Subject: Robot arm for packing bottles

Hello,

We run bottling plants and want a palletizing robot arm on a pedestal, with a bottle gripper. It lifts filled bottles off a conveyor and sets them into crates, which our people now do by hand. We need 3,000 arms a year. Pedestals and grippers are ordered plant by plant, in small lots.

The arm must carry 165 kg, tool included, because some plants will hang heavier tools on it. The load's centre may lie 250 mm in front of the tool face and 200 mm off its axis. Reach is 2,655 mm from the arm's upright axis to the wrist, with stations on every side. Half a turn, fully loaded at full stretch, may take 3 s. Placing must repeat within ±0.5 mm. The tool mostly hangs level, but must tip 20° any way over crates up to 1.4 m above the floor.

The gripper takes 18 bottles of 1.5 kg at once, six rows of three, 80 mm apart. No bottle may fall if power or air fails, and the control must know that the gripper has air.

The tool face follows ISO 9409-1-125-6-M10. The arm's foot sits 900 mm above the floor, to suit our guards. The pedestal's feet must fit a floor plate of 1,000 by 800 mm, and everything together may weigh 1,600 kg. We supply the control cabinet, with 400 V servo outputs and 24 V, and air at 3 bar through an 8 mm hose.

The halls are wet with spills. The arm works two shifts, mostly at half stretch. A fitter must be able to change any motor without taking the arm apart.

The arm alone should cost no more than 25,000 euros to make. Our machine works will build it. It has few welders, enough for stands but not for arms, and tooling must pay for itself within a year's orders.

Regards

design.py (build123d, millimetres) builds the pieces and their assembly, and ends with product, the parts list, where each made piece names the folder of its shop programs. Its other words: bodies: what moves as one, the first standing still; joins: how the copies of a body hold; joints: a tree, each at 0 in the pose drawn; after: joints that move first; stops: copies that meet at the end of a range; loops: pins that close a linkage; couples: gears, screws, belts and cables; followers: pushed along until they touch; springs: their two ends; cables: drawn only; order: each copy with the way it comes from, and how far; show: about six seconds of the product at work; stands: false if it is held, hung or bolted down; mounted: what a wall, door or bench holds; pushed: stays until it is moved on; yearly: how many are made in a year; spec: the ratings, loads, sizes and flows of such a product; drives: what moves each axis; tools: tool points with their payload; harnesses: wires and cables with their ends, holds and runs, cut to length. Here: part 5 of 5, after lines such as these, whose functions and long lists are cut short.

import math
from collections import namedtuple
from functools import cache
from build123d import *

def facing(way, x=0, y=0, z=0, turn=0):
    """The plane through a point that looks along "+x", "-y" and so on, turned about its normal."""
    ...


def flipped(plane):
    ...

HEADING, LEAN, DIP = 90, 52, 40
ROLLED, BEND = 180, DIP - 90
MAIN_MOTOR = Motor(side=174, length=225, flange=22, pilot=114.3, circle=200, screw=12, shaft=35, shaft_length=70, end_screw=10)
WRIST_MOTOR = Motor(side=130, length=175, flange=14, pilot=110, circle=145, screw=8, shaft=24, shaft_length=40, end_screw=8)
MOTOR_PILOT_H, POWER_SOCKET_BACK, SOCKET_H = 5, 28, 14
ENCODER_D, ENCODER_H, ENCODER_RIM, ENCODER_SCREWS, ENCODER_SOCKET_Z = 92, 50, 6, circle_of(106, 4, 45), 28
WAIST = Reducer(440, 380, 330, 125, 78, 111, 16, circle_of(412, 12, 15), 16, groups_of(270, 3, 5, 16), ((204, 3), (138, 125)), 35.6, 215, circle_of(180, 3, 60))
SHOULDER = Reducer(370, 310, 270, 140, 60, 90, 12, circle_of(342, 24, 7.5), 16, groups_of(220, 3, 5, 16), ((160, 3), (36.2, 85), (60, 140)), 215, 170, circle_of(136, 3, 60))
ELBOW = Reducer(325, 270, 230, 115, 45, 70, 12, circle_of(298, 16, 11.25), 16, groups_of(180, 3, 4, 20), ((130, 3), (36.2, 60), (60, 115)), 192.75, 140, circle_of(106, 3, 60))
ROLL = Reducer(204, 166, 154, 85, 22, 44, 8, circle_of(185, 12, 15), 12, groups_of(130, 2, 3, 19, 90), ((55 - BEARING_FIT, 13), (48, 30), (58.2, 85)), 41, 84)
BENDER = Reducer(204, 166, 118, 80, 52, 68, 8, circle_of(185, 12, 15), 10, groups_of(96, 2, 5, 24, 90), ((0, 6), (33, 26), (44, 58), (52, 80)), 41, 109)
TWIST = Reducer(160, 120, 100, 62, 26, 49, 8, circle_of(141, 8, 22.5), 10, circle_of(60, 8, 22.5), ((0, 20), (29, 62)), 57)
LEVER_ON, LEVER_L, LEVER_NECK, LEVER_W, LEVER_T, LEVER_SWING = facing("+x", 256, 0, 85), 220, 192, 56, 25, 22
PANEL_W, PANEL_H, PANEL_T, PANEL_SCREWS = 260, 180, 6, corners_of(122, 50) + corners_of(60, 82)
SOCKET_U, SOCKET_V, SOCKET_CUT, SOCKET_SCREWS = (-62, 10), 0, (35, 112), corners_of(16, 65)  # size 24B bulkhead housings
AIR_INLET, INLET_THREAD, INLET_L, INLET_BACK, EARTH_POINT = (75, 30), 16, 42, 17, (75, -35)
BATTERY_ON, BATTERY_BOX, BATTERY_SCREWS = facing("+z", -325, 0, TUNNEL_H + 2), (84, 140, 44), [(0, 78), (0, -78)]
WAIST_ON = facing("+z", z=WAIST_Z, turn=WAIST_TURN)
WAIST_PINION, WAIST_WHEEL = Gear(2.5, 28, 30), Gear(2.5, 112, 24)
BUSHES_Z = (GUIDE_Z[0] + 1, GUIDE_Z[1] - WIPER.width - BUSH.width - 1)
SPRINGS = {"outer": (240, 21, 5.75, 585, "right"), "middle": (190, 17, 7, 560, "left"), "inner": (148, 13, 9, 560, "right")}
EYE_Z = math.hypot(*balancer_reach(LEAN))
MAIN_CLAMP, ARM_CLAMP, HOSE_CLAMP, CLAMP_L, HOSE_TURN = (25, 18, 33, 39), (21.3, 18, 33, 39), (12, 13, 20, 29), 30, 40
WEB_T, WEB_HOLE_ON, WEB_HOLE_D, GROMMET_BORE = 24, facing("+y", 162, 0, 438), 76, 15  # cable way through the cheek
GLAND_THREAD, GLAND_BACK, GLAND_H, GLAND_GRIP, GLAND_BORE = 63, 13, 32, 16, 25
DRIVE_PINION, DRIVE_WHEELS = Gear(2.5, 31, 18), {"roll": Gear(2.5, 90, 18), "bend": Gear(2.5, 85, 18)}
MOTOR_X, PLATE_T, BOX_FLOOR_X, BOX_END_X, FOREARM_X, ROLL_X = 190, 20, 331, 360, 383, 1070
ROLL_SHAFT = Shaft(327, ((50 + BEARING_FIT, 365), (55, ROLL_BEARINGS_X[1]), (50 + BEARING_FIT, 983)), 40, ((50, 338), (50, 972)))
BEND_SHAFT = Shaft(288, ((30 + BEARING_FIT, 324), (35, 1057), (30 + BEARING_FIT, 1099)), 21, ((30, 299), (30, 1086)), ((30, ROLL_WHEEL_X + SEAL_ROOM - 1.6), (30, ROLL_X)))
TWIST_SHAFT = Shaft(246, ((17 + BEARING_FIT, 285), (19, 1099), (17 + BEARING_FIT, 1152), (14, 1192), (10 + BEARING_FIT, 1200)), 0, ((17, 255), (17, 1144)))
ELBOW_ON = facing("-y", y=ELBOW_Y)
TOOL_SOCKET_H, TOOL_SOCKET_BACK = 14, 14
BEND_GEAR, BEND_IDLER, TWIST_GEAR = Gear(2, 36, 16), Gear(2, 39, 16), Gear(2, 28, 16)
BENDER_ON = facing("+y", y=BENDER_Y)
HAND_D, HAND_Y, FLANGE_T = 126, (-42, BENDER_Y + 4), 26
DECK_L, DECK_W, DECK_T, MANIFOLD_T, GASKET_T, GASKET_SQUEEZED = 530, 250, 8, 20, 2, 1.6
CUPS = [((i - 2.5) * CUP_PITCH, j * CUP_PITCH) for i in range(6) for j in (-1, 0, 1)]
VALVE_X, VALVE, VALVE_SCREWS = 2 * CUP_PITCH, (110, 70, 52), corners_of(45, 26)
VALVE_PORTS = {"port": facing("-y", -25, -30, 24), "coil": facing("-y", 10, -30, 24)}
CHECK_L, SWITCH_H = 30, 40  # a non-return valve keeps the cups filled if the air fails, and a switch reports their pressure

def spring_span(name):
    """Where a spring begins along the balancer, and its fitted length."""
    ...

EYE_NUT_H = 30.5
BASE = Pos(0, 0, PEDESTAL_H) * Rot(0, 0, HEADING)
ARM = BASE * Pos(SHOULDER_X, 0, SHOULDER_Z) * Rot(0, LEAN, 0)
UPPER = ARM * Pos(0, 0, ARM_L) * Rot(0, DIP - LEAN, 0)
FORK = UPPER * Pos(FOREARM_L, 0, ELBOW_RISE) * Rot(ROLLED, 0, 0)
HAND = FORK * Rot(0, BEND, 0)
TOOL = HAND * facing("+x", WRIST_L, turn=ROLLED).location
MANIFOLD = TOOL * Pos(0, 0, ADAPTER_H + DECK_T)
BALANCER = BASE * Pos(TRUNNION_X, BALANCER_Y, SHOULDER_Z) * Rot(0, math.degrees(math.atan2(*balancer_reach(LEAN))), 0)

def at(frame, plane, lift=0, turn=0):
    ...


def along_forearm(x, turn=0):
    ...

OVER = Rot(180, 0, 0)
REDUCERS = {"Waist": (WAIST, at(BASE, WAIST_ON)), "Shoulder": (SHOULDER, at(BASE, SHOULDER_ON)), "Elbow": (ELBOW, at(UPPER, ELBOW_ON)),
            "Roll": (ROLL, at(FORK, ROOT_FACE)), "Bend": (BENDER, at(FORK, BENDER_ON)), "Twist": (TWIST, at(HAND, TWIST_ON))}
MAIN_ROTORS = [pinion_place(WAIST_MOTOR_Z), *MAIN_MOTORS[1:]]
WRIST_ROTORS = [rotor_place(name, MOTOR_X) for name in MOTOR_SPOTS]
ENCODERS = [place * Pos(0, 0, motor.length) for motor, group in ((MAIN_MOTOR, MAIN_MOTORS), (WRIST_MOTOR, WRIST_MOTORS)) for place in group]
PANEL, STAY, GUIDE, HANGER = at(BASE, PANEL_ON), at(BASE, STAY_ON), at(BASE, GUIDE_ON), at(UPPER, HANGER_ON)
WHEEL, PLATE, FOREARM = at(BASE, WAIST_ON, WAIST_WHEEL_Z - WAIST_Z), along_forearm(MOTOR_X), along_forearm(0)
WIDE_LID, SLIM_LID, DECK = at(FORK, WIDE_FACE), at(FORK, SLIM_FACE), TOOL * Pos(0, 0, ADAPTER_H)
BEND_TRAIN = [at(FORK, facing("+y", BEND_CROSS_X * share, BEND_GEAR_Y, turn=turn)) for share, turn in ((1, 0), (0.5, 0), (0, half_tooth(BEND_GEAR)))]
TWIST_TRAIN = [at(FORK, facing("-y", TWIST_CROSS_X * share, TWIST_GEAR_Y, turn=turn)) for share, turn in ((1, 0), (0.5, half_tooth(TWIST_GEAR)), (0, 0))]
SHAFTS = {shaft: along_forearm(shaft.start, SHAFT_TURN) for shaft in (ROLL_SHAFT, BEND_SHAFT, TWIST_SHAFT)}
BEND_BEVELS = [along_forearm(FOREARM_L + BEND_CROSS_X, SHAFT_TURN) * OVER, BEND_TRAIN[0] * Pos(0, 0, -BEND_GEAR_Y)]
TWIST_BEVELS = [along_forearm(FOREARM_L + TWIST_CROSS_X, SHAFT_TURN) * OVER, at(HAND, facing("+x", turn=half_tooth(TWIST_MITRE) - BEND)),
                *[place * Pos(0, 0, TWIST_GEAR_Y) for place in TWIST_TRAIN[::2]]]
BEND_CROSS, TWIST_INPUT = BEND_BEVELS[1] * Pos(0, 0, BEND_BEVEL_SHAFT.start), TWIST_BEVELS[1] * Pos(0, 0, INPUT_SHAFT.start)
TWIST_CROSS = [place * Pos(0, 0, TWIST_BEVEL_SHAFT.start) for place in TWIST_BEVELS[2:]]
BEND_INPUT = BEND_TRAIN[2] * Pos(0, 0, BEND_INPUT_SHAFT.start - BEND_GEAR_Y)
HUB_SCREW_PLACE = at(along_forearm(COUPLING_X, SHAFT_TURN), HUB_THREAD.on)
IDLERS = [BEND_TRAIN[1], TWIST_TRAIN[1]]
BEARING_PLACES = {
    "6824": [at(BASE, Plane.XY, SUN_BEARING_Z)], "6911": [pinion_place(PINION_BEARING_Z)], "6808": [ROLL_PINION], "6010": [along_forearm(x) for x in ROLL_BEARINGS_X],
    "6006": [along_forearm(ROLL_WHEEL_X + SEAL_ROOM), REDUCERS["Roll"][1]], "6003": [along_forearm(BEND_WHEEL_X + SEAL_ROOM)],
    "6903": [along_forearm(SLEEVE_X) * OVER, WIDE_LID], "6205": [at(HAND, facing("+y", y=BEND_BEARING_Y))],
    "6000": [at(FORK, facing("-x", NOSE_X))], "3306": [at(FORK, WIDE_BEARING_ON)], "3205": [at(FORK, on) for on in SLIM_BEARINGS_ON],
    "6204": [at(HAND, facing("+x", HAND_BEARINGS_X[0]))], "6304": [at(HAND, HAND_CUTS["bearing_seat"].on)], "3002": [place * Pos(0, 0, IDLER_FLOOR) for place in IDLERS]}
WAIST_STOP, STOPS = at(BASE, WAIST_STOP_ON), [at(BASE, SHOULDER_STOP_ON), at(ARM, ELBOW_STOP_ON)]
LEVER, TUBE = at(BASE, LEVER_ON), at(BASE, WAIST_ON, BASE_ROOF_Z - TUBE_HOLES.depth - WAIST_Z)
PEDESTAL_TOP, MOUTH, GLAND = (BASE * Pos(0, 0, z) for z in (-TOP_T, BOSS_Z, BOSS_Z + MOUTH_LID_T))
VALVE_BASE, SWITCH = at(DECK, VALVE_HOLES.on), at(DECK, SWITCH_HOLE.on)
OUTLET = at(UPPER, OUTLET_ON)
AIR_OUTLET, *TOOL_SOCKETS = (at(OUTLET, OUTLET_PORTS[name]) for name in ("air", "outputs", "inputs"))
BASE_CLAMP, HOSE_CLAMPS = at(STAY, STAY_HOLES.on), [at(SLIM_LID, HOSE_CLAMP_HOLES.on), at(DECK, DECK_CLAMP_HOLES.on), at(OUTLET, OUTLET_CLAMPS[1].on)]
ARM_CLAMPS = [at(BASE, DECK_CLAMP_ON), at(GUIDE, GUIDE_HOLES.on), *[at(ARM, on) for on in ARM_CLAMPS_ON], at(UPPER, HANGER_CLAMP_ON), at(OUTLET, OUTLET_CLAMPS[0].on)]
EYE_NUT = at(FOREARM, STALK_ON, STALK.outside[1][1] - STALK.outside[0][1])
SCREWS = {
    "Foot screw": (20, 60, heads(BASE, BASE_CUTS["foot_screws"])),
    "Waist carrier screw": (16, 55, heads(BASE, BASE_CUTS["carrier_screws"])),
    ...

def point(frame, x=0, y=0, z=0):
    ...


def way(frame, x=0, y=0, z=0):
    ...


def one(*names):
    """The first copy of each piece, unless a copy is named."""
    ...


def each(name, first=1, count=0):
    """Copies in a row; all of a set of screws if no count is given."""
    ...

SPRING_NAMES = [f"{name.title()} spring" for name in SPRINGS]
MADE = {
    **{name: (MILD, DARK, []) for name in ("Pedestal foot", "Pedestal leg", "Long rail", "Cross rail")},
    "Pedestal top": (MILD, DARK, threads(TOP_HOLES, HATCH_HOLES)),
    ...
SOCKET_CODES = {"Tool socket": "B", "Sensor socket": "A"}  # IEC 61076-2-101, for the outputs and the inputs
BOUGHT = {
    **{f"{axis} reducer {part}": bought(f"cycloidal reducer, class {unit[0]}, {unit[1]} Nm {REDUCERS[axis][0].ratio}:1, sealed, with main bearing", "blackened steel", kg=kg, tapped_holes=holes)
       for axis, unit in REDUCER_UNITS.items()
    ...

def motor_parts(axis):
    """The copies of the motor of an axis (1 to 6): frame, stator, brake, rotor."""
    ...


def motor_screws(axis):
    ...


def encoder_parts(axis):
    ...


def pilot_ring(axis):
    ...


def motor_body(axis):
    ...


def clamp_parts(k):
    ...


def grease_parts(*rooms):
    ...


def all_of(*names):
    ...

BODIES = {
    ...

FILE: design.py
    "upper arm": one("Elbow casing", "Elbow reducer case", "Elbow O-ring", "Fan guard", "Cable hanger", "Motor plate", "Forearm", "Hose stalk", "Hose eye", "Roll reducer case",
                     "Roll O-ring", "Roll shaft seal", "Bearing 6808 outer", "Circlip 80") + each("Bearing 6010 outer", 1, 2) + each("Plate dowel", 1, 2)
    + one("Gearbox seal", "Outlet bracket", "Air outlet", "Inlet nut-2", "Hose clamp-3") + each("Hose clamp screw", 5, 2) + one(*SOCKET_CODES) + each("Socket nut", 1, 2)
    + grease_parts(3, 4, 8) + [copy for axis in (3, 4, 5, 6) for copy in motor_body(axis)] + clamp_parts(5) + clamp_parts(6)
    + all_of("Elbow case screw", "Forearm screw", "Plate screw", "Guard screw", "Hanger screw", "Outlet screw", "Roll case screw"),
    "elbow rotor": one("Main motor rotor-3", "Elbow reducer input", "Draw bolt-2"),
    "roll rotor": one("Wrist motor rotor-1", "Roll pinion", "Pinion washer-1", "Pinion screw-1", "Bearing 6808 inner"),
    "bend rotor": one("Wrist motor rotor-2", "Bend pinion", "Pinion washer-2", "Pinion screw-2"),
    "roll shaft": one("Roll shaft", "Roll wheel", "Roll wheel seal", "Roll reducer input", "Bearing 6006 outer") + each("Bearing 6010 inner", 1, 2) + each("Tube key", 1, 2),
    "bend shaft": one("Bend shaft", "Bend wheel", "Bend wheel seal", "Bend bevel pinion", "Bend shim", "Bearing 6003 outer", "Bearing 6903 outer")
    + each("Bearing 6006 inner", 1, 2) + each("Circlip 30", 1, 2) + each("Tube key", 3, 2),
    "twist shaft": one("Twist shaft", "Wrist motor rotor-3", "Motor hub", "Hub set screw", "Coupling spider", "Shaft hub", "Shaft sleeve", "Twist shim", "Twist bevel pinion",
                       "Bearing 6003 inner", "Bearing 6903 inner", "Bearing 6000 inner") + each("Shaft key", 1, 2),
    "fork": one("Wrist fork", "Nose shim", "Cheek seal", "Roll reducer carrier", "Roll face O-ring", "Bend reducer case", "Bend O-ring", "Wide lid", "Slim lid", "Hose clamp",
                "Bearing 6006 outer-2", "Bearing 6000 outer", "Bearing 3306 outer", "Circlip 72", "Bearing 6903 outer-2", "Bearing cover") + each("Lid dowel", 1, 4) + grease_parts(5, 6, 7)
    + [copy for name in ("Bearing 3205 outer", "Circlip 52", "Idler pin", "Idler ring", "Idler washer", "Idler screw", "Bearing 3002 inner") for copy in each(name, 1, 2)]
    + all_of("Roll carrier screw", "Bend case screw", "Wide lid screw", "Bearing cover screw", "Slim lid screw") + each("Hose clamp screw", 1, 2),
    "bend cross shaft": one("Bend bevel shaft", "Bend bevel pinion-2", "Bend shim-2", "Tube key-5", "Gear key-1", "Bend gear-1", "Bearing 3306 inner", "Circlip 30-3"),
    "bend idler": one("Bend idler", "Bearing 3002 outer-1"),
    "bend input": one("Bend reducer input", "Bend gear-2", "Gear key-4", "Bearing 6205 inner", "Circlip 25-3", "Bearing 6903 inner-2"),
    "twist cross shaft": one("Twist bevel shaft-1", "Twist bevel pinion-3", "Twist shim-3", "Shaft key-4", "Gear key-2", "Twist gear-1", "Bearing 3205 inner-1", "Circlip 25-1"),
    "twist idler": one("Twist idler", "Bearing 3002 outer-2"),
    "twist pivot shaft": one("Twist bevel shaft-2", "Twist bevel pinion-4", "Twist shim-4", "Shaft key-5", "Gear key-3", "Twist gear-2", "Bearing 3205 inner-2", "Circlip 25-2"),
    "hand": one("Wrist housing", "Bend reducer carrier", "Bend face O-ring", "Wrist seal", "Twist reducer case", "Twist O-ring", "Bearing 6204 outer", "Bearing 6304 outer", "Circlip 52-3")
    + one("Bearing 6205 outer", "Circlip 52-4", "Grease nipple-10") + grease_parts(9) + all_of("Bend carrier screw", "Twist case screw"),
    "twist input": one("Twist reducer input", "Twist bevel pinion-2", "Twist shim-2", "Shaft key-3", "Bearing 6204 inner", "Bearing spacer", "Bearing 6304 inner", "Circlip 20"),
    "tool": one("Tool flange", "Twist reducer carrier", "Tool dowel", "Gripper adapter", "Gripper deck", "Manifold gasket", "Manifold", "Gripper valve", "Check valve", "Pressure switch", "Hose clamp-2")
    + one("Grease plug-10") + each("Gripper dowel", 1, 2) + each("Adapter washer", 1, 4)
    + each("Hose clamp screw", 3, 2) + each("Gripper skirt", 1, 2) + each("Bottle cup", 1, len(CUPS)) + all_of("Flange screw", "Tool screw", "Adapter screw", "Deck screw", "Valve screw", "Skirt screw")}

# Bearing, copy: what its inner and its outer ring are pressed on and into. Where no second seat is named, the outer ring floats
BEARING_FITS = {("6824", 1): ("Waist reducer input",), ("6911", 1): ("Waist pinion",), ("6808", 1): ("Roll pinion",),
                ("6010", 1): ("Roll shaft", "Elbow casing"), ("6010", 2): ("Roll shaft",), ("6006", 1): ("Bend shaft",), ("6006", 2): ("Bend shaft", "Roll reducer carrier"),
                ("6003", 1): ("Twist shaft",), ("6903", 1): ("Twist shaft", "Bend bevel pinion"), ("6000", 1): ("Twist shaft",),
                ("3306", 1): ("Bend bevel shaft", "Wrist fork"), ("3205", 1): ("Twist bevel shaft-1", "Wrist fork"), ("3205", 2): ("Twist bevel shaft-2", "Wrist fork"),
                ("6204", 1): ("Twist reducer input",), ("6304", 1): ("Twist reducer input", "Wrist housing"),
                ("6205", 1): ("Bend reducer input", "Bend reducer carrier"), ("6903", 2): ("Bend reducer input",),
                ("3002", 1): ("Idler pin-1", "Bend idler"), ("3002", 2): ("Idler pin-2", "Twist idler")}
PRESSED = [("Tube seal", "Turret"), ("Wrist seal", "Wrist housing"), ("Cheek seal", "Wrist fork"), ("Roll shaft seal", "Forearm"), ("Rod wiper", "Balancer cover"),
           ("Waist stop pin", "Turret"), ("Stop buffer-3", "Waist stop pin"), ("Stop pin-1", "Turret"), ("Stop pin-2", "Lower arm"), ("Tube liner", "Cable tube"), ("Core plug", "Balancer case"),
           ("Gearbox seal", "Elbow casing"), ("Roll wheel seal", "Roll wheel"), ("Bend wheel seal", "Bend wheel"),
           ("Roll wheel", "Roll shaft"), ("Roll reducer input", "Roll shaft"), ("Bend wheel", "Bend shaft"), ("Motor hub", "Wrist motor rotor-3"), ("Shaft hub", "Twist shaft"),
           *zip(each("Bend bevel pinion", 1, 2), ("Bend shaft", "Bend bevel shaft")),
           *zip(each("Twist bevel pinion", 1, 4), ("Twist shaft", "Twist reducer input", *each("Twist bevel shaft", 1, 2))),
           ("Bend gear-1", "Bend bevel shaft"), ("Bend gear-2", "Bend reducer input"), ("Twist gear-1", "Twist bevel shaft-1"), ("Twist gear-2", "Twist bevel shaft-2"),
           ("Idler pin-1", "Wide lid"), ("Idler pin-2", "Slim lid"), ("Tool dowel", "Gripper adapter"), ("Check valve", "Gripper valve"),
           *[(copy, seat) for name, count, seat in (("Rod bush", 2, "Balancer cover"), ("Trunnion bearing", 2, "Balancer case"), ("Trunnion seal", 2, "Balancer case"), ("Gripper dowel", 2, "Gripper adapter"),
                                                    ("Foot dowel", 2, "Pedestal top"), ("Plate dowel", 2, "Elbow casing"), ("Lid dowel", 4, "Wrist fork")) for copy in each(name, 1, count)]]
WELDED = ([(f"Pedestal leg-{k}", other) for k in (1, 2, 3, 4) for other in (f"Pedestal foot-{k}", "Pedestal top-1")]  # MAG fillet welds
          + [(f"Long rail-{rail + low}", f"Pedestal leg-{leg}") for low in (0, 2) for rail in (1, 2) for leg in (rail, rail + 2)]
          + [(f"Cross rail-{rail + low}", f"Pedestal leg-{leg}") for low in (0, 2) for rail in (1, 2) for leg in (2 * rail - 1, 2 * rail)]
          + [(f"{rail}-{k}", "Pedestal top-1") for rail in ("Long rail", "Cross rail") for k in (1, 2)])
JOINS = ([[f"Bearing {name} {race}-{k}", *one(seat), "press"] for (name, k), seats in BEARING_FITS.items() for race, seat in zip(("inner", "outer"), seats)]
         + [[*one(*pair), "press"] for pair in PRESSED] + [[*pair, "weld"] for pair in WELDED]
         + [[trim, "Lower arm-1", "glue"] for trim in one("Low window trim", "High window trim")])
# The wrist's lids and bearing cover, the mouth lid, the motor plate and the forearm's root are screwed down on liquid gasket, which is not drawn


def hinge(name, on, moves, place, travel=None):
    """A hinge about the z axis of a place."""
    return {"name": name, "type": "hinge", "on": on, "moves": moves, "at": point(place), "axis": way(place, z=1)} | ({"range": list(travel)} if travel else {})


def spinner(name, on, place):
    return hinge(name, on, name, place)


# Ranges from the upright arm with a level forearm and a straight wrist.
# The controller keeps each axis in its range; the buffers of waist, shoulder and elbow lie just beyond
SHOULDER_RANGE, ELBOW_RANGE, BEND_RANGE = (-60, 76), (-79, 180), (-125, 125)
LEFT, RIGHT = facing("+y"), facing("-y")
JOINTS = [
    hinge("waist", "base", "turret", at(BASE, WAIST_ON), (-180, 180)),
    hinge("shoulder", "turret", "lower arm", at(ARM, LEFT), [end - LEAN for end in SHOULDER_RANGE]),
    hinge("elbow", "lower arm", "upper arm", at(UPPER, ELBOW_ON), [end - LEAN + DIP for end in ELBOW_RANGE]),
    hinge("roll", "upper arm", "fork", along_forearm(ROLL_X), (-360, 360)),
    hinge("bend", "fork", "hand", at(FORK, BENDER_ON), [end - BEND for end in BEND_RANGE]),
    hinge("twist", "hand", "tool", TOOL * Pos(0, 0, -FLANGE_T), (-360, 360)),
    hinge("balancer", "turret", "balancer", at(BALANCER, RIGHT)),
    hinge("stop lever", "base", "stop lever", LEVER, (-2 * LEVER_SWING, 0)),
    {"name": "balancer rod", "type": "slide", "on": "balancer", "moves": "balancer rod", "at": point(BALANCER, z=BUSHES_Z[1]), "axis": way(BALANCER, z=1)},
    spinner("waist wheel", "turret", WHEEL), spinner("waist rotor", "turret", MAIN_ROTORS[0]),
    spinner("shoulder rotor", "turret", MAIN_ROTORS[1] * OVER), spinner("elbow rotor", "upper arm", MAIN_ROTORS[2]),
    spinner("roll shaft", "upper arm", SHAFTS[ROLL_SHAFT]), spinner("roll rotor", "upper arm", WRIST_ROTORS[0] * OVER),
    spinner("bend input", "fork", BEND_TRAIN[2]), spinner("bend idler", "fork", BEND_TRAIN[1]), spinner("bend cross shaft", "fork", BEND_TRAIN[0]),
    spinner("bend shaft", "upper arm", SHAFTS[BEND_SHAFT]), spinner("bend rotor", "upper arm", WRIST_ROTORS[1] * OVER),
    spinner("twist input", "hand", BEARING_PLACES["6304"][0]), spinner("twist pivot shaft", "fork", TWIST_TRAIN[2]), spinner("twist idler", "fork", TWIST_TRAIN[1]),
    spinner("twist cross shaft", "fork", TWIST_TRAIN[0]), spinner("twist shaft", "fork", BEARING_PLACES["6000"][0] * OVER)]


def mesh(follows, drive, ratio, *between, unit=False):
    return {"follows": follows, "drive": drive, "ratio": ratio, "between": one(*between)} | ({"unit": True} if unit else {})


# The bevel pairs are differentials: a turn of roll adds one turn to the bend and twist shafts, and a turn of bend one to the twist train, which the controller feeds to
# the motors. The twist shaft rides on the fork and so has its share of roll; the other two shares are left out of the couples
COUPLES = [
    mesh("waist wheel", "waist", WAIST.ratio, "Waist reducer input", "Waist reducer carrier", unit=True),
    mesh("waist rotor", "waist wheel", -WAIST_WHEEL.teeth / WAIST_PINION.teeth, "Waist pinion", "Waist wheel"),
    mesh("shoulder rotor", "shoulder", SHOULDER.ratio, "Shoulder reducer input", "Shoulder reducer carrier", unit=True),
    mesh("elbow rotor", "elbow", -ELBOW.ratio, "Elbow reducer input", "Elbow reducer carrier", unit=True),
    mesh("roll shaft", "roll", ROLL.ratio, "Roll reducer input", "Roll reducer carrier", unit=True),
    mesh("roll rotor", "roll shaft", -DRIVE_WHEELS["roll"].teeth / DRIVE_PINION.teeth, "Roll pinion", "Roll wheel"),
    mesh("bend input", "bend", BENDER.ratio, "Bend reducer input", "Bend reducer carrier", unit=True),
    mesh("bend idler", "bend input", -BEND_GEAR.teeth / BEND_IDLER.teeth, "Bend idler", "Bend gear-2"),
    mesh("bend cross shaft", "bend idler", -BEND_IDLER.teeth / BEND_GEAR.teeth, "Bend gear-1", "Bend idler"),
    mesh("bend shaft", "bend cross shaft", 1, "Bend bevel pinion-1", "Bend bevel pinion-2"),
    mesh("bend rotor", "bend shaft", -DRIVE_WHEELS["bend"].teeth / DRIVE_PINION.teeth, "Bend pinion", "Bend wheel"),
    mesh("twist input", "twist", TWIST.ratio, "Twist reducer input", "Twist reducer carrier", unit=True),
    mesh("twist pivot shaft", "twist input", -1, "Twist bevel pinion-4", "Twist bevel pinion-2"),
    mesh("twist idler", "twist pivot shaft", -1, "Twist idler", "Twist gear-2"),
    mesh("twist cross shaft", "twist idler", -1, "Twist gear-1", "Twist idler"),
    mesh("twist shaft", "twist cross shaft", 1, "Twist bevel pinion-1", "Twist bevel pinion-3")]

# Rated and peak torque in N m, and degrees a second. Rated is within both the reducer's rating and the motor's torque times the ratio at 80%.
# With 165 kg on the flange, gripper included, the elbow holds 3,850 N m. The shoulder's load is 9,600 at full reach; the balancer leaves its drive 4,500 at most.
# The main motors give their rated torque without pause up to 1,750 rpm; the top speeds are for the seconds of a move
RATINGS = {"waist": (3100, 7800, 110), "shoulder": (5150, 12900, 110), "elbow": (4600, 11500, 110), "roll": (1000, 2500, 150), "bend": (1000, 2500, 150), "twist": (490, 1200, 220)}
PASSES = {"bend": {"with": "roll"}, "twist": {"with": "roll"}}  # shafts that run through another joint turn with it; the twist motor turns with bend too
DRIVES = [{"joint": joint, "by": motor_parts(axis)[::3], "rated": rated, "peak": peak, "speed": speed, "brake": True} | PASSES.get(joint, {})
          for axis, (joint, (rated, peak, speed)) in enumerate(RATINGS.items(), 1)]


def fit(frame, toward, travel, *steps):
    """Steps of the order that all come from one side; a step is a copy, a set of screws, a group or a list of copies."""
    side = way(frame, *facing(toward).z_dir)
    return [{"put": step if isinstance(step, list) else [step] if step[0] == "@" else each(step) if step in SCREWS else one(step), "from": side, "travel": travel} for step in steps]


def steer(frame, copies, *moves):
    """A step that takes several straight moves, given from its place outward."""
    return {"put": copies, "path": [point(Pos(-frame.position) * frame, *move) for move in moves]}


def group(name, first, *steps):
    return [{"group": name, "steps": [{"put": first if isinstance(first, list) else one(first)}, *[step for several in steps for step in several]]}]


def bearing(name, k=1):
    return [f"Bearing {name} inner-{k}", f"Bearing {name} outer-{k}"]


def motor_group(axis, *steps, then=()):
    place = ENCODERS[axis - 1]
    return group(f"motor {axis}", motor_parts(axis), fit(place, "+z", 60, encoder_parts(axis), each("Encoder screw", 4 * axis - 3, 4)), fit(place, "-z", 200, pilot_ring(axis), *steps), then)


def reducer_group(axis, parts, side, *steps):
    reducer, place = REDUCERS[axis]
    return group(f"{axis} reducer", one(*[f"{axis} reducer {part}" for part in parts]), fit(place, side, 90, f"{axis} O-ring"),
                 fit(place, "-z", 20, f"{axis} face O-ring") if reducer.face_ring else [], *steps)


def clamp_steps(k):
    """The upper half is screwed down only when the harness lies in the clamp"""
    return fit(ARM_CLAMPS[k - 1], "+z", 65, clamp_parts(k)[:1], clamp_parts(k)[1:])


def stop_group(k):
    return group(f"stop {k}", f"Stop pin-{k}", fit(STOPS[k - 1], "-z", 90, f"Stop buffer-{k}"))


def bevel_steps(axis, k, key):
    """The shim goes on before the key, and the gear is pressed up to it."""
    place = {"Bend": BEND_BEVELS, "Twist": TWIST_BEVELS}[axis][k - 1]
    return fit(place, "-z", 140, f"{axis} shim-{k}") + fit(place, "+x", 20, key) + fit(place, "-z", 140, f"{axis} bevel pinion-{k}")


BARE = ("case", "carrier")
ORDER = [
    {"put": each("Pedestal foot", 1, 4)},
    *fit(BASE, "+z", 800, each("Pedestal leg", 1, 4), each("Long rail", 3, 2) + each("Cross rail", 3, 2), each("Long rail", 1, 2) + each("Cross rail", 1, 2), "Pedestal top"),
    # The sun gear stands on the anvil while its bearing is pressed on; the outer ring later slides into the turret, so no force goes through the balls
    *group("sun gear", "Waist reducer input", fit(BASE, "+z", 80, "Waist wheel", "Wheel screw", bearing("6824"))),
    *reducer_group("Waist", BARE, "+z", fit(BASE, "+z", 80, "@sun gear")),
    *group("stay", "Cable stay", fit(BASE_CLAMP, "+z", 70, "Base clamp", "Base clamp screw")),
    *group("base", "Base", fit(BASE, "-z", 200, "@stay", "Stay screw"), fit(BASE, "+x", 60, "Stop lever", "Lever screw"), fit(BASE, "+y", 40, "Drain plug-1")),
    *group("waist stop", "Waist stop pin", fit(WAIST_STOP, "-z", 130, "Stop buffer-3")), *stop_group(1), *stop_group(2),
    *group("turret", "Turret", fit(BASE, "-z", 200, "Tube seal", "@Waist reducer", "Waist case screw", "@waist stop"), fit(BASE, "+y", 60, "@stop 1")),
    *group("tube", "Cable tube", fit(BASE, "-z", 30, "Tube liner-1"), fit(BASE, "+z", 250, "Tube O-ring")),
    *fit(BASE, "+z", 300, each("Foot dowel", 1, 2), "@base", "Foot screw", "Battery case", "Battery screw", "@turret"),
    *fit(BASE, "-z", 420, "Waist carrier screw", "@tube", "Tube screw"),
    *group("mouth lid", "Mouth lid", fit(BASE, "+z", 30, "Waist gland"), fit(BASE, "-z", 30, "Gland nut")), steer(BASE, ["@mouth lid"], (0, 0, 15), (0, 30, 0), (0, 0, 450)),
    *fit(BASE, "+z", 70, "Mouth screw", "Grease nipple-1", "Grease plug-1"), *clamp_steps(1),
    *group("waist pinion", "Waist pinion", fit(BASE, "+z", 150, bearing("6911"))),
    *motor_group(1, "@waist pinion", "Waist pinion washer", "Waist pinion screw"),
    *fit(BASE, "+z", 300, "@motor 1", motor_screws(1)),
    *reducer_group("Shoulder", BARE, "+z"), *motor_group(2, "Shoulder reducer input", "Draw bolt-1"),
    *group("lower arm", "Lower arm", fit(BASE, "-y", 60, "@stop 2"), fit(BASE, "+y", 40, "Low window trim", "High window trim"), fit(BASE, "+y", 100, each("Drain plug", 2, 2))),
    *fit(BASE, "+y", 100, "Grommet", "@Shoulder reducer", "Shoulder case screw", "@lower arm", "Shoulder carrier screw"),
    *fit(BASE, "-y", 260, "Grease nipple-2", "Grease plug-2", "@motor 2", motor_screws(2)),
    *group("piston", "Balancer rod", fit(BALANCER, "-z", 60, "Piston", "Rod nut")),
    *group("cover", "Balancer cover", fit(BALANCER, "-z", 50, "Rod bush-1"), fit(BALANCER, "+z", 100, "Rod bush-2", "Rod wiper")),
    *group("balancer", "Balancer case", fit(BALANCER, "-z", 20, "Core plug"),
           fit(BALANCER, "+y", 40, "Trunnion bearing-1", "Trunnion seal-1"), fit(BALANCER, "-y", 40, "Trunnion bearing-2", "Trunnion seal-2"),
           fit(BALANCER, "+z", 480, "@piston", *SPRING_NAMES[::-1], "@cover", "Cover screw", one("Rod eye", "Rod eye ring")),
           fit(BALANCER, "+y", 20, "Eye spacer-1"), fit(BALANCER, "-y", 20, "Eye spacer-2")),
    *fit(BALANCER, "-z", 600, "@balancer"),
    *fit(BASE, "+y", 180, "Trunnion pin-1", each("Trunnion screw", 1, 4), "Grease nipple-11", "Rod pin", "Rod pin screw"),
    *fit(BASE, "-y", 90, "Trunnion pin-2", each("Trunnion screw", 5, 4), "Grease nipple-12"),
    *reducer_group("Elbow", BARE, "+z"), *reducer_group("Roll", BARE, "+z"),
    *group("roll shaft", "Roll shaft", fit(UPPER, "-x", 60, bearing("6010")), fit(SHAFTS[ROLL_SHAFT], "+x", 20, "Tube key-1")),
    *group("bend shaft", "Bend shaft", fit(UPPER, "-x", 60, bearing("6006"), "Circlip 30-1"), fit(SHAFTS[BEND_SHAFT], "+x", 20, "Tube key-3")),
    *group("twist shaft", "Twist shaft", fit(UPPER, "-x", 60, bearing("6003"))),
    *group("upper arm", "Elbow casing", fit(UPPER, "+y", 90, "@Elbow reducer", "Elbow case screw"), fit(UPPER, "+x", 120, "Forearm", "Roll shaft seal"),
           fit(UPPER, "-x", 190, "Forearm screw", each("Plate dowel", 1, 2), "Gearbox seal"), fit(UPPER, "-x", 1000, "@roll shaft", "Circlip 80"),
           [steer(UPPER, one("Roll wheel"), (-145, 0, 0), (0, 0, 300))],
           fit(UPPER, "+x", 120, bearing("6010", 2)), [steer(SHAFTS[ROLL_SHAFT], ["Tube key-2"], (20, 0, 0), (0, 0, 80))],
           fit(UPPER, "+x", 120, "Roll reducer input", "@Roll reducer", "Roll case screw"), fit(UPPER, "-x", 1000, "@bend shaft", "Roll wheel seal"),
           [steer(UPPER, one("Bend wheel"), (-105, 0, 0), (0, 0, 300))],
           fit(UPPER, "+x", 120, bearing("6006", 2), "Circlip 30-2"), bevel_steps("Bend", 1, "Tube key-4"), fit(UPPER, "-x", 1000, "@twist shaft", "Bend wheel seal"),
           [steer(SHAFTS[TWIST_SHAFT], ["Shaft key-1"], (20, 0, 0), (0, 0, -80))], fit(UPPER, "-x", 80, "Shaft hub"),
           fit(UPPER, "+x", 120, bearing("6903"), "Shaft sleeve"), bevel_steps("Twist", 1, "Shaft key-2"), fit(UPPER, "+x", 20, bearing("6000")),
           fit(UPPER, "-z", 20, "Grease nipple-8"), fit(UPPER, "+z", 20, "Grease plug-8")),
    *fit(BASE, "-y", 80, "@upper arm"), *fit(BASE, "+y", 100, "Elbow carrier screw"),
    *motor_group(3, "Elbow reducer input", "Draw bolt-2"), *motor_group(4, "Roll pinion", "Pinion washer-1", "Pinion screw-1", bearing("6808")),
    *motor_group(5, "Bend pinion", "Pinion washer-2", "Pinion screw-2"), *motor_group(6, "Motor hub", "Coupling spider", then=fit(HUB_SCREW_PLACE, "+z", 20, "Hub set screw")),
    steer(UPPER, one("Motor plate"), (-25, 0, 0), (0, 0, 400)),
    *fit(UPPER, "-x", 500, "Plate screw", "Grease nipple-4", "Grease plug-4", "@motor 6", motor_screws(6), "@motor 4", motor_screws(4), "@motor 5", motor_screws(5)),
    *fit(BASE, "-y", 260, "Grease nipple-3", "Grease plug-3", "@motor 3", motor_screws(3)),
    *fit(UPPER, "+z", 600, "Fan guard"), steer(UPPER, each("Guard screw"), (0, -20, 0), (-400, 0, 0)),
    *group("fork", "Wrist fork", fit(FORK, "-x", 150, "Nose shim")),
    *fit(FORK, "+x", 110, "@fork"), *fit(FORK, "+x", 45, "Roll carrier screw"),
    *fit(FORK, "+z", 20, "Grease nipple-7"), *fit(FORK, "-z", 20, "Grease plug-7"),
    *group("twist input", "Twist reducer input", fit(HAND, "-x", 110, bearing("6304"), "Bearing spacer", bearing("6204"), "Circlip 20"), bevel_steps("Twist", 2, "Shaft key-3")),
    *reducer_group("Twist", BARE, "+z"),
    *group("hand", "Wrist housing", fit(HAND, "-y", 30, "Wrist seal", "Grease nipple-10"), fit(HAND, "+z", 30, "Grease nipple-9"), fit(HAND, "-z", 20, "Grease plug-9"),
           fit(HAND, "+x", 150, "@twist input", "Circlip 52-3", "@Twist reducer", "Twist case screw", "Grease plug-10", "Tool flange", "Flange screw")),
    *fit(HAND, "+x", 200, "@hand"), *reducer_group("Bend", BARE, "-z"),
    *group("bend input", "Bend reducer input", fit(FORK, "+y", 60, bearing("6205"), "Circlip 25-3"), fit(BEND_INPUT, "+x", 20, "Gear key-4")),

    *group("bend cross shaft", "Bend bevel shaft", bevel_steps("Bend", 2, "Tube key-5"), fit(FORK, "+y", 80, bearing("3306"), "Circlip 30-3"), fit(BEND_CROSS, "+x", 20, "Gear key-1")),
    *[step for k, name in enumerate(("twist cross shaft", "twist pivot shaft"), 1)
      for step in group(name, f"Twist bevel shaft-{k}", bevel_steps("Twist", k + 2, f"Shaft key-{k + 3}"), fit(FORK, "-y", 60, *["Cheek seal"] * (k == 2), bearing("3205", k), f"Circlip 25-{k}"),
                        fit(TWIST_CROSS[k - 1], "+x", 20, f"Gear key-{k + 1}"))],
    *[step for k, (idler, lid, place) in enumerate(zip(("Bend idler", "Twist idler"), ("Wide lid", "Slim lid"), IDLERS), 1)
      for step in group(lid.lower(), idler, fit(place, "+z", 30, bearing("3002", k)), fit(place, "-z", 30, f"Idler pin-{k}"),
                        fit(place, "+z", 30, f"Idler ring-{k}", lid, f"Idler washer-{k}", f"Idler screw-{k}"))],
    *fit(FORK, "+y", 110, "@Bend reducer", "Bend case screw", "Bend carrier screw", "@bend input", "Circlip 52-4", "@bend cross shaft", "Circlip 72", each("Bend gear", 1, 2),
         bearing("6903", 2), each("Lid dowel", 1, 2), "@wide lid", "Wide lid screw", "Bearing cover", "Bearing cover screw", "Grease nipple-5", "Grease plug-5"),
    *fit(FORK, "-y", 100, "@twist cross shaft", "@twist pivot shaft", each("Circlip 52", 1, 2), each("Twist gear", 1, 2), each("Lid dowel", 3, 2), "@slim lid", "Slim lid screw",
         "Grease nipple-6", "Grease plug-6", "Hose clamp", each("Hose clamp screw", 1, 2)),
    *fit(UPPER, "+z", 40, "Hose stalk", "Hose eye"),
    *group("guide", "Cable guide", clamp_steps(2)),
    *fit(BASE, "+y", 30, "@guide", "Guide screw", "Cable hanger", "Hanger screw"), *clamp_steps(3), *clamp_steps(4), *clamp_steps(5),
    *group("outlet", "Outlet bracket", fit(OUTLET, "+y", 30, "Air outlet", one(*SOCKET_CODES)), fit(OUTLET, "-y", 30, "Inlet nut-2", each("Socket nut", 1, 2)),
           fit(OUTLET, "+z", 65, "Hose clamp-3", each("Hose clamp screw", 5, 2)), clamp_steps(6)),
    *fit(OUTLET, "+z", 60, "@outlet", "Outlet screw"),
    *group("panel", "Connector panel", fit(PANEL, "+z", 120, each("Base socket", 1, 2), "Socket screw", "Air inlet"),
           fit(PANEL, "-z", 30, "Inlet nut", "Earth screw"), fit(PANEL, "+z", 20, "Earth nut")),
    *fit(PANEL, "+z", 40, "@panel", "Panel screw"), *fit(BASE, "-z", 120, "Hand hole cover", "Hand hole screw"),
    *group("adapter", "Gripper adapter", fit(TOOL, "-z", 30, "Tool dowel"), fit(TOOL, "+z", 30, each("Gripper dowel", 1, 2))),
    *group("gripper", "Manifold", fit(TOOL, "-z", 80, "Manifold gasket", "Gripper deck", "Deck screw", "Gripper valve", "Valve screw", "Pressure switch", "Hose clamp-2", each("Hose clamp screw", 3, 2)),
           fit(TOOL, "+y", 30, "Check valve")),
    *fit(TOOL, "+z", 90, "@adapter", "Tool screw", "@gripper", each("Adapter washer", 1, 4), "Adapter screw", each("Bottle cup", 1, len(CUPS))),
    *fit(TOOL, "+y", 140, "Gripper skirt-1", each("Skirt screw", 1, 3)), *fit(TOOL, "-y", 140, "Gripper skirt-2", each("Skirt screw", 4, 3))]


def reach_to(waist, lean, dip, twist, seconds, roll=0):
    return {"move": {"waist": waist, "shoulder": lean - LEAN, "elbow": lean - LEAN - dip + DIP, "roll": roll, "bend": dip - DIP, "twist": twist}, "seconds": seconds}


SHOW = [reach_to(0, 57, 42, 0, 0.6), reach_to(0, 20, 22, 0, 1.1), reach_to(110, -10, 20, -90, 1.4), reach_to(180, 42, 48, -180, 1.3),
        reach_to(110, 12, -8, -90, 1.3, roll=70), reach_to(0, LEAN, DIP, 0, 1.6)]

# Electrics. The controller, with its breakers, six servo amplifiers, fused outputs and the stop circuit that cuts them, stands in a cabinet of its own.
#   Motors 1 to 3   400 V three-phase, 16 A (40 A peak)   one amplifier each          power socket, 4 x 4 mm2 each
#   Motors 4 to 6   400 V three-phase, 7 A (18 A peak)    one amplifier each          power socket, 4 x 1.5 mm2 each
#   Six brakes      90 V DC, 0.4 A each                   brake output                power socket, 2 x 0.5 mm2 each
#   Six encoders    5 V, 0.3 A each                       amplifiers' serial inputs   signal socket, 2 x 0.5 mm2 and a screened twisted pair each
#   Turn counters   6 V, under 1 mA                       cells on the base           two splices, crimped in with 2 x 0.25 mm2 to each encoder at the signal socket
#   Gripper valve   24 V, 0.1 A                           tool output 1 of 2          signal socket, 4 x 0.5 mm2 to the output socket on the gearbox
#   Grip pressure   24 V, 0.01 A                          tool input 1 of 2           signal socket, 4 x 0.5 mm2 to the input socket on the gearbox
# Air at 3 bar goes from the inlet on the base to the outlet between these two sockets. From there the tool harness, a wear part, runs outside to the gripper
# All single wires along the arm are fine-stranded, with PTFE insulation for 600 V

def plug(on, by, place, **words):
    """An end that comes out along the z axis of a place."""
    return {"on": on, "by": by, "at": point(place), "out": way(place, z=1), "row": way(place, y=1)} | words


def grip(by, place, clamp):
    return {"by": by, "at": point(place, z=clamp[1]), "along": way(place, x=1)}


def led(frame, *spots):
    return [point(frame, *spot) for spot in spots]


def sleeved(*via, colour="grey"):
    return {"via": list(via), "cover": f"{colour} sleeve"}


# First pin at the signal socket, and the nets of an M12 socket in the order of IEC 61076-2-101
TOOL_NETS = {"outputs": (37, ("+24V", "OUT2", "0V", "OUT1")), "inputs": (43, ("+24V", "IN2", "0V", "IN1"))}
AXES = dict(enumerate([MAIN_MOTOR] * 3 + [WRIST_MOTOR] * 3, 1))
# The wrist motors' plugs are angled, so that their leads lie close to the gearbox
ANGLED = {"motor4": (1, 0, 0), "motor5": (1, 0, 0), "motor6": (1, -2, 0), "encoder4": (1, 0, 1), "encoder5": (1, 0, 1), "encoder6": (0, -1, 0)}
ENDS = {
    **{name: plug(f"Base socket-{k}", f"heavy-duty {pins}", PANEL * Pos(u, SOCKET_V, -16) * OVER, drawn=f"Base socket-{k}", amps=amps, keyed="coding pins")
       for k, (name, u, pins, amps) in enumerate(zip(("power", "signal"), SOCKET_U, (42, 48), (25, 10)), 1)},
    "earth": plug("Earth screw-1", "ring M6", at(PANEL, facing("-x", *EARTH_POINT))),
    "air": plug("Air inlet-1", "fitting", PANEL * Pos(*AIR_INLET, PANEL_T - INLET_BACK) * OVER),
    "cells": plug("Battery case-1", "solder", at(BASE, flipped(BATTERY_ON)), pitch=6),
    **{name: {"by": "splice", "at": point(BASE, *spot), "along": way(BASE, z=-1)} for name, spot in (("plus", (-325, 0, 162)), ("minus", (-325, 0, 138)))},
    **{f"motor{axis}": plug(motor_parts(axis)[0], "M23 6", at(ENCODERS[axis - 1], facing("+x", motor.side / 2 + SOCKET_H, 0, -POWER_SOCKET_BACK)), keyed="insert turned by axis")
       for axis, motor in AXES.items()},
    **{f"encoder{axis}": plug(f"Encoder cap-{axis}", "M12 8", at(ENCODERS[axis - 1], facing("+x", ENCODER_D / 2 + SOCKET_H, 0, ENCODER_SOCKET_Z)), keyed="numbered by axis") for axis in AXES},
    "air outlet": plug("Air outlet-1", "fitting", AIR_OUTLET * Pos(0, 0, -INLET_BACK) * OVER),
    **{name: plug(f"{socket}-1", "solder", place * Pos(0, 0, -TOOL_SOCKET_BACK) * OVER, pitch=3) for name, socket, place in zip(TOOL_NETS, SOCKET_CODES, TOOL_SOCKETS)}}
for name, direction in ANGLED.items():
    leaves = way(UPPER, *direction)
    ENDS[name] |= {"exit": leaves, "row": list(Vector(ENDS[name]["out"]).cross(Vector(leaves)))}
HOLDS = {
    "base": grip("Base clamp-1", BASE_CLAMP, MAIN_CLAMP),
    "gland": {"by": "Waist gland-1", "at": point(GLAND, z=GLAND_H - GLAND_GRIP / 2), "along": way(BASE, z=1)},
    "web": {"by": "Grommet-1", "at": point(at(BASE, WEB_HOLE_ON, -WEB_T / 2)), "along": way(BASE, y=-1)},
    **{name: grip(f"Arm clamp-{k}", place, ARM_CLAMP) for k, (name, place) in enumerate(zip(("deck", "guide", "arm low", "arm high", "hanger", "gearbox"), ARM_CLAMPS), 1)}}
RUNS = [
    sleeved("power", 265, "base", colour="black"), sleeved("signal", 260, "base", colour="black"), ["air", 275, "base"],
    ["earth", 230, *led(BASE, (-375, 42, 148), (-340, -10, 145), (-345, -58, 115)), "power"], ["cells", 46, "plus", 25, "minus", 90, "signal"],
    # In the closed base and cable tube the wires lie loose: a loop that hangs free in the base takes some of the waist's turn, and 390 mm along the axis twist for the rest.
    # They leave the gland sleeved, and lie still on the turret
    ["base", 655, *led(BASE, (-70, 15, 40), (20, 20, 25), (65, 5, 65), (40, -5, 115), (0, 0, 170), (0, 0, 300)), "gland"],
    sleeved("gland", 255, *led(BASE, (8, 0, 478), (45, 3, 492), (95, 22, 462), (135, 33, 440)), "web", colour="black"),
    sleeved("gland", 215, *led(BASE, (8, 10, 485), (25, 45, 495), (45, 80, 455)), "deck"),
    sleeved("web", 420, *led(BASE, (165, -130, 450), (185, -190, 540), (190, -180, 670)), "motor1", colour="black"),
    sleeved("web", 510, *led(BASE, (150, -130, 460), (150, -205, 560), (150, -205, 740)), "encoder1", colour="black"),
    sleeved("web", 330, *led(BASE, (180, -130, 430), (280, -240, 440)), "motor2", colour="black"),
    sleeved("web", 440, *led(BASE, (170, -150, 420), (260, -300, 450), (305, -320, 520)), "encoder2", colour="black"),
    sleeved("deck", 245, *led(BASE, (100, 215, 455), (130, 275, 475)), "guide"),
    sleeved("guide", 700, *led(BASE, (300, 285, 440), (400, 285, 419), (503, 285, 439), (548, 280, 580)), "arm low"),
    sleeved("arm low", 620, *led(ARM, (84, 262, 335), (98, 215, 420), (106, 205, 530), (118, 228, 650), (122, 295, 770)), "arm high"),
    sleeved("arm high", 1270, *led(ARM, (130, 315, 950), (300, 300, 1020)), *led(UPPER, (470, 235, 60), (460, 185, 220)), "hanger"),
    sleeved("hanger", 368, *led(UPPER, (320, 138, 395), (305, 0, 415)), "gearbox"),
    sleeved("gearbox", 600, *led(UPPER, (300, -255, 350), (280, -250, 120), (240, -150, 10)), "motor3", colour="black"),
    sleeved("gearbox", 660, *led(UPPER, (315, -270, 350), (290, -270, 100), (200, -200, 0)), "encoder3", colour="black"),
    sleeved("gearbox", 495, *led(UPPER, (300, -220, 390), (275, -255, 280), (190, -250, 170)), "motor4", colour="black"),
    sleeved("gearbox", 520, *led(UPPER, (290, -225, 385), (230, -265, 265), (100, -235, 228)), "encoder4", colour="black"),
    sleeved("gearbox", 365, *led(UPPER, (295, -215, 400), (245, -245, 335), (165, -246, 298)), "motor5", colour="black"),
    sleeved("gearbox", 410, *led(UPPER, (270, -215, 405), (160, -222, 385), (70, -220, 360)), "encoder5", colour="black"),
    sleeved("gearbox", 415, *led(UPPER, (265, -205, 412), (190, -195, 402), (110, -125, 378)), "motor6", colour="black"),
    sleeved("gearbox", 520, *led(UPPER, (265, -215, 415), (140, -205, 392), (20, -150, 368), (-13, -85, 340)), "encoder6", colour="black"),
    sleeved("gearbox", 200, *led(OUTLET, (8, -70, 32), (45, -100, 36), (80, -80, 36)), "outputs", colour="black"),
    ["gearbox", 260, *led(OUTLET, (8, -80, 36), (60, -120, 46), (110, -90, 38)), "air outlet"],
    sleeved("gearbox", 315, *led(OUTLET, (8, -90, 30), (75, -140, 32), (142, -95, 36)), "inputs", colour="black")]
PHASES = (("U", "black"), ("V", "brown"), ("W", "grey"))
ROBOT_WIRE = "PTFE flex 600 V"
TOOL_WIRE = {pin: f"0.5 mm2 {colour} {ROBOT_WIRE}" for pin, colour in enumerate(("brown", "white", "blue", "black"), 1)}
WIRES = [["PE", "power.42", "earth.1", "4 mm2 green-yellow flex"]]
WIRES += [[net, f"signal.{first + pin - 1}", f"{socket}.{pin}", TOOL_WIRE[pin], 0.2] for socket, (first, nets) in TOOL_NETS.items() for pin, net in enumerate(nets, 1)]
# Pins 41 and 42 let the controller watch the cells
for pole, (net, splice, colour) in enumerate((("+6V", "plus", "red"), ("0V", "minus", "black")), 1):
    WIRES += [[net, f"cells.{pole}", f"{splice}.1", f"0.5 mm2 {colour}", 0.01]]
    WIRES += [[net, f"{splice}.1", f"signal.{pin}", f"0.25 mm2 {colour}", 0.01] for pin in range(4 + pole, 43, 6)]
HOSE = {"kind": "PU hose 8x5", "d": 8}
CABLES = [HOSE | {"from": "air", "to": "air outlet"}]
for axis, motor in AXES.items():
    mm2, amps = (4, 16) if motor is MAIN_MOTOR else (1.5, 7)
    leads = [(f"{phase}{axis}", f"{mm2} mm2 {colour} {ROBOT_WIRE}", amps) for phase, colour in PHASES]
    leads += [(f"BK{axis}+", f"0.5 mm2 red {ROBOT_WIRE}", 0.4), (f"BK{axis}-", f"0.5 mm2 blue {ROBOT_WIRE}", 0.4)]
    leads.insert(2, ("PE", f"{mm2} mm2 green-yellow {ROBOT_WIRE}"))  # the third contact of an M23 power plug is the one that mates first
    WIRES += [[net, f"power.{6 * axis - 6 + pin}", f"motor{axis}.{pin}", *size] for pin, (net, *size) in enumerate(leads, 1)]
    supplies = {1: ("+5V", "0.5 mm2 orange", 0.3), 2: ("0V", "0.5 mm2 violet", 0.3), 5: ("+6V", "0.25 mm2 pink", 0.01), 6: ("0V", "0.25 mm2 grey", 0.01)}
    WIRES += [[net, f"signal.{6 * axis - 6 + pin}", f"encoder{axis}.{pin}", f"{size} {ROBOT_WIRE}", amps] for pin, (net, size, amps) in supplies.items()]
    # Only the data pair has a screen and a jacket: at 4 across it bears 500 degrees a metre, and the waist asks under 400
    CABLES.append({"kind": "2x0.14 screened robot cable", "d": 4, "from": "signal", "to": f"encoder{axis}",
                   "cores": [[f"DATA{axis}{sign}", str(6 * axis - 6 + pin), str(pin), colour, 0.01] for pin, sign, colour in ((3, "+", "green"), (4, "-", "yellow"))]})
TOOL_HARNESS = {
    "name": "Tool harness", "after": "Skirt screw-6",
    "ends": {"air": plug("Air outlet-1", "fitting", AIR_OUTLET * Pos(0, 0, INLET_L - INLET_BACK)),
             **{name: plug(f"{socket}-1", "M12 4", place * Pos(0, 0, TOOL_SOCKET_H), keyed=f"{code}-coded") for name, (socket, code), place in zip(TOOL_NETS, SOCKET_CODES.items(), TOOL_SOCKETS)},
             "port": plug("Check valve-1", "fitting", at(VALVE_BASE, VALVE_PORTS["port"], CHECK_L)),
             "coil": plug("Gripper valve-1", "M8 3", at(VALVE_BASE, VALVE_PORTS["coil"])),  # ISO 20401: the coil lies between pins 4 and 3
             "switch": plug("Pressure switch-1", "M8 4", SWITCH * Pos(0, 0, SWITCH_H), exit=way(DECK, x=-1))},
    "holds": {name: grip(f"Hose clamp-{k}", place, HOSE_CLAMP) for k, (name, place) in enumerate(zip(("wrist", "gripper", "outlet"), HOSE_CLAMPS), 1)},
    "runs": [["air", 135, "outlet"], *[sleeved(name, 115, "outlet", colour="black") for name in TOOL_NETS],
             sleeved("outlet", 1620, *led(UPPER, (432, 55, 420), (490, 80, 455), (575, 35, 510), (670, 0, 538)), point(EYE_NUT, z=EYE_NUT_H), *led(UPPER, (810, 0, 540), (900, 30, 520), (1150, 110, 340)), "wrist", colour="black"),
             sleeved("wrist", 1450, *led(TOOL, (130, 105, -110), (-40, 120, -60), (-150, -30, 10), (-300, -85, 45), (-410, 15, 50), (-300, 105, 45), (-70, 105, 45)), "gripper", colour="black"),
             sleeved("gripper", 144, "coil", colour="black"), ["gripper", 114, *led(DECK, (98, 106, -14), (126, 95, -20)), "port"], sleeved("gripper", 155, "switch", colour="black")],
    "wires": [["OUT1", "outputs.4", "coil.4", TOOL_WIRE[4], 0.1], ["0V", "outputs.3", "coil.3", TOOL_WIRE[3], 0.1],
              ["+24V", "inputs.1", "switch.1", TOOL_WIRE[1], 0.01], ["IN1", "inputs.4", "switch.4", TOOL_WIRE[4], 0.01]],
    "cables": [HOSE | {"from": "air", "to": "port"}]}

product = {
    "name": "Six-axis palletizing robot, 165 kg, with bottle gripper",
    "yearly": 3000,  # of the arm; pedestal and gripper are made for each plant in small lots
    "pieces": {name: {"folder": name.lower().replace(" ", "_"), "material": material, "finish": finish} | ({"threads": tapped_holes} if tapped_holes else {})
               for name, (material, finish, tapped_holes) in MADE.items()} | BOUGHT,
    "bodies": BODIES,
    "joins": JOINS,
    "joints": JOINTS,
    "loops": [{"between": ["balancer rod", "lower arm"], "at": point(BALANCER, z=EYE_Z), "axis": way(BASE, y=1)}],
    "couples": COUPLES,
    "followers": [{"joint": "stop lever", "between": one("Stop lever", "Stop buffer-3"), "pushed": True}],
    "stops": [{"joint": "stop lever", "at": end, "between": one("Stop lever", "Base")} for end in (-2 * LEVER_SWING, 0)],
    "springs": [{"copy": copy, "from": ["balancer rod", point(BALANCER, z=start)], "to": ["balancer", point(BALANCER, z=start + length)]}
                for copy, (start, length) in zip(one(*SPRING_NAMES), map(spring_span, SPRINGS))],
    "drives": DRIVES,
    "tools": [{"on": "Tool flange-1", "at": point(TOOL), "payload_kg": 165}],
    "harnesses": [{"name": "Arm harness", "after": "Outlet screw-2", "ends": ENDS, "holds": HOLDS, "runs": RUNS, "wires": WIRES, "cables": CABLES}, TOOL_HARNESS],
    "order": ORDER,
    "show": SHOW,
    "stands": False,
    "mounted": each("Pedestal foot", 1, 4),
    "spec": {"grams": 1000 * (1170 + 230 + 20),
             "mates": [["Tool flange-1", "PCD 125"]],
             # The way from the valve's outlet to the farthest cup; the hose to the valve is part of the harness
             "flows": [{"of": "air", "bar": 3, "in": point(DECK, VALVE_X, 0, 2), "out": point(MANIFOLD, *CUPS[0], MANIFOLD_T + 10), "bore": 4}]},
}
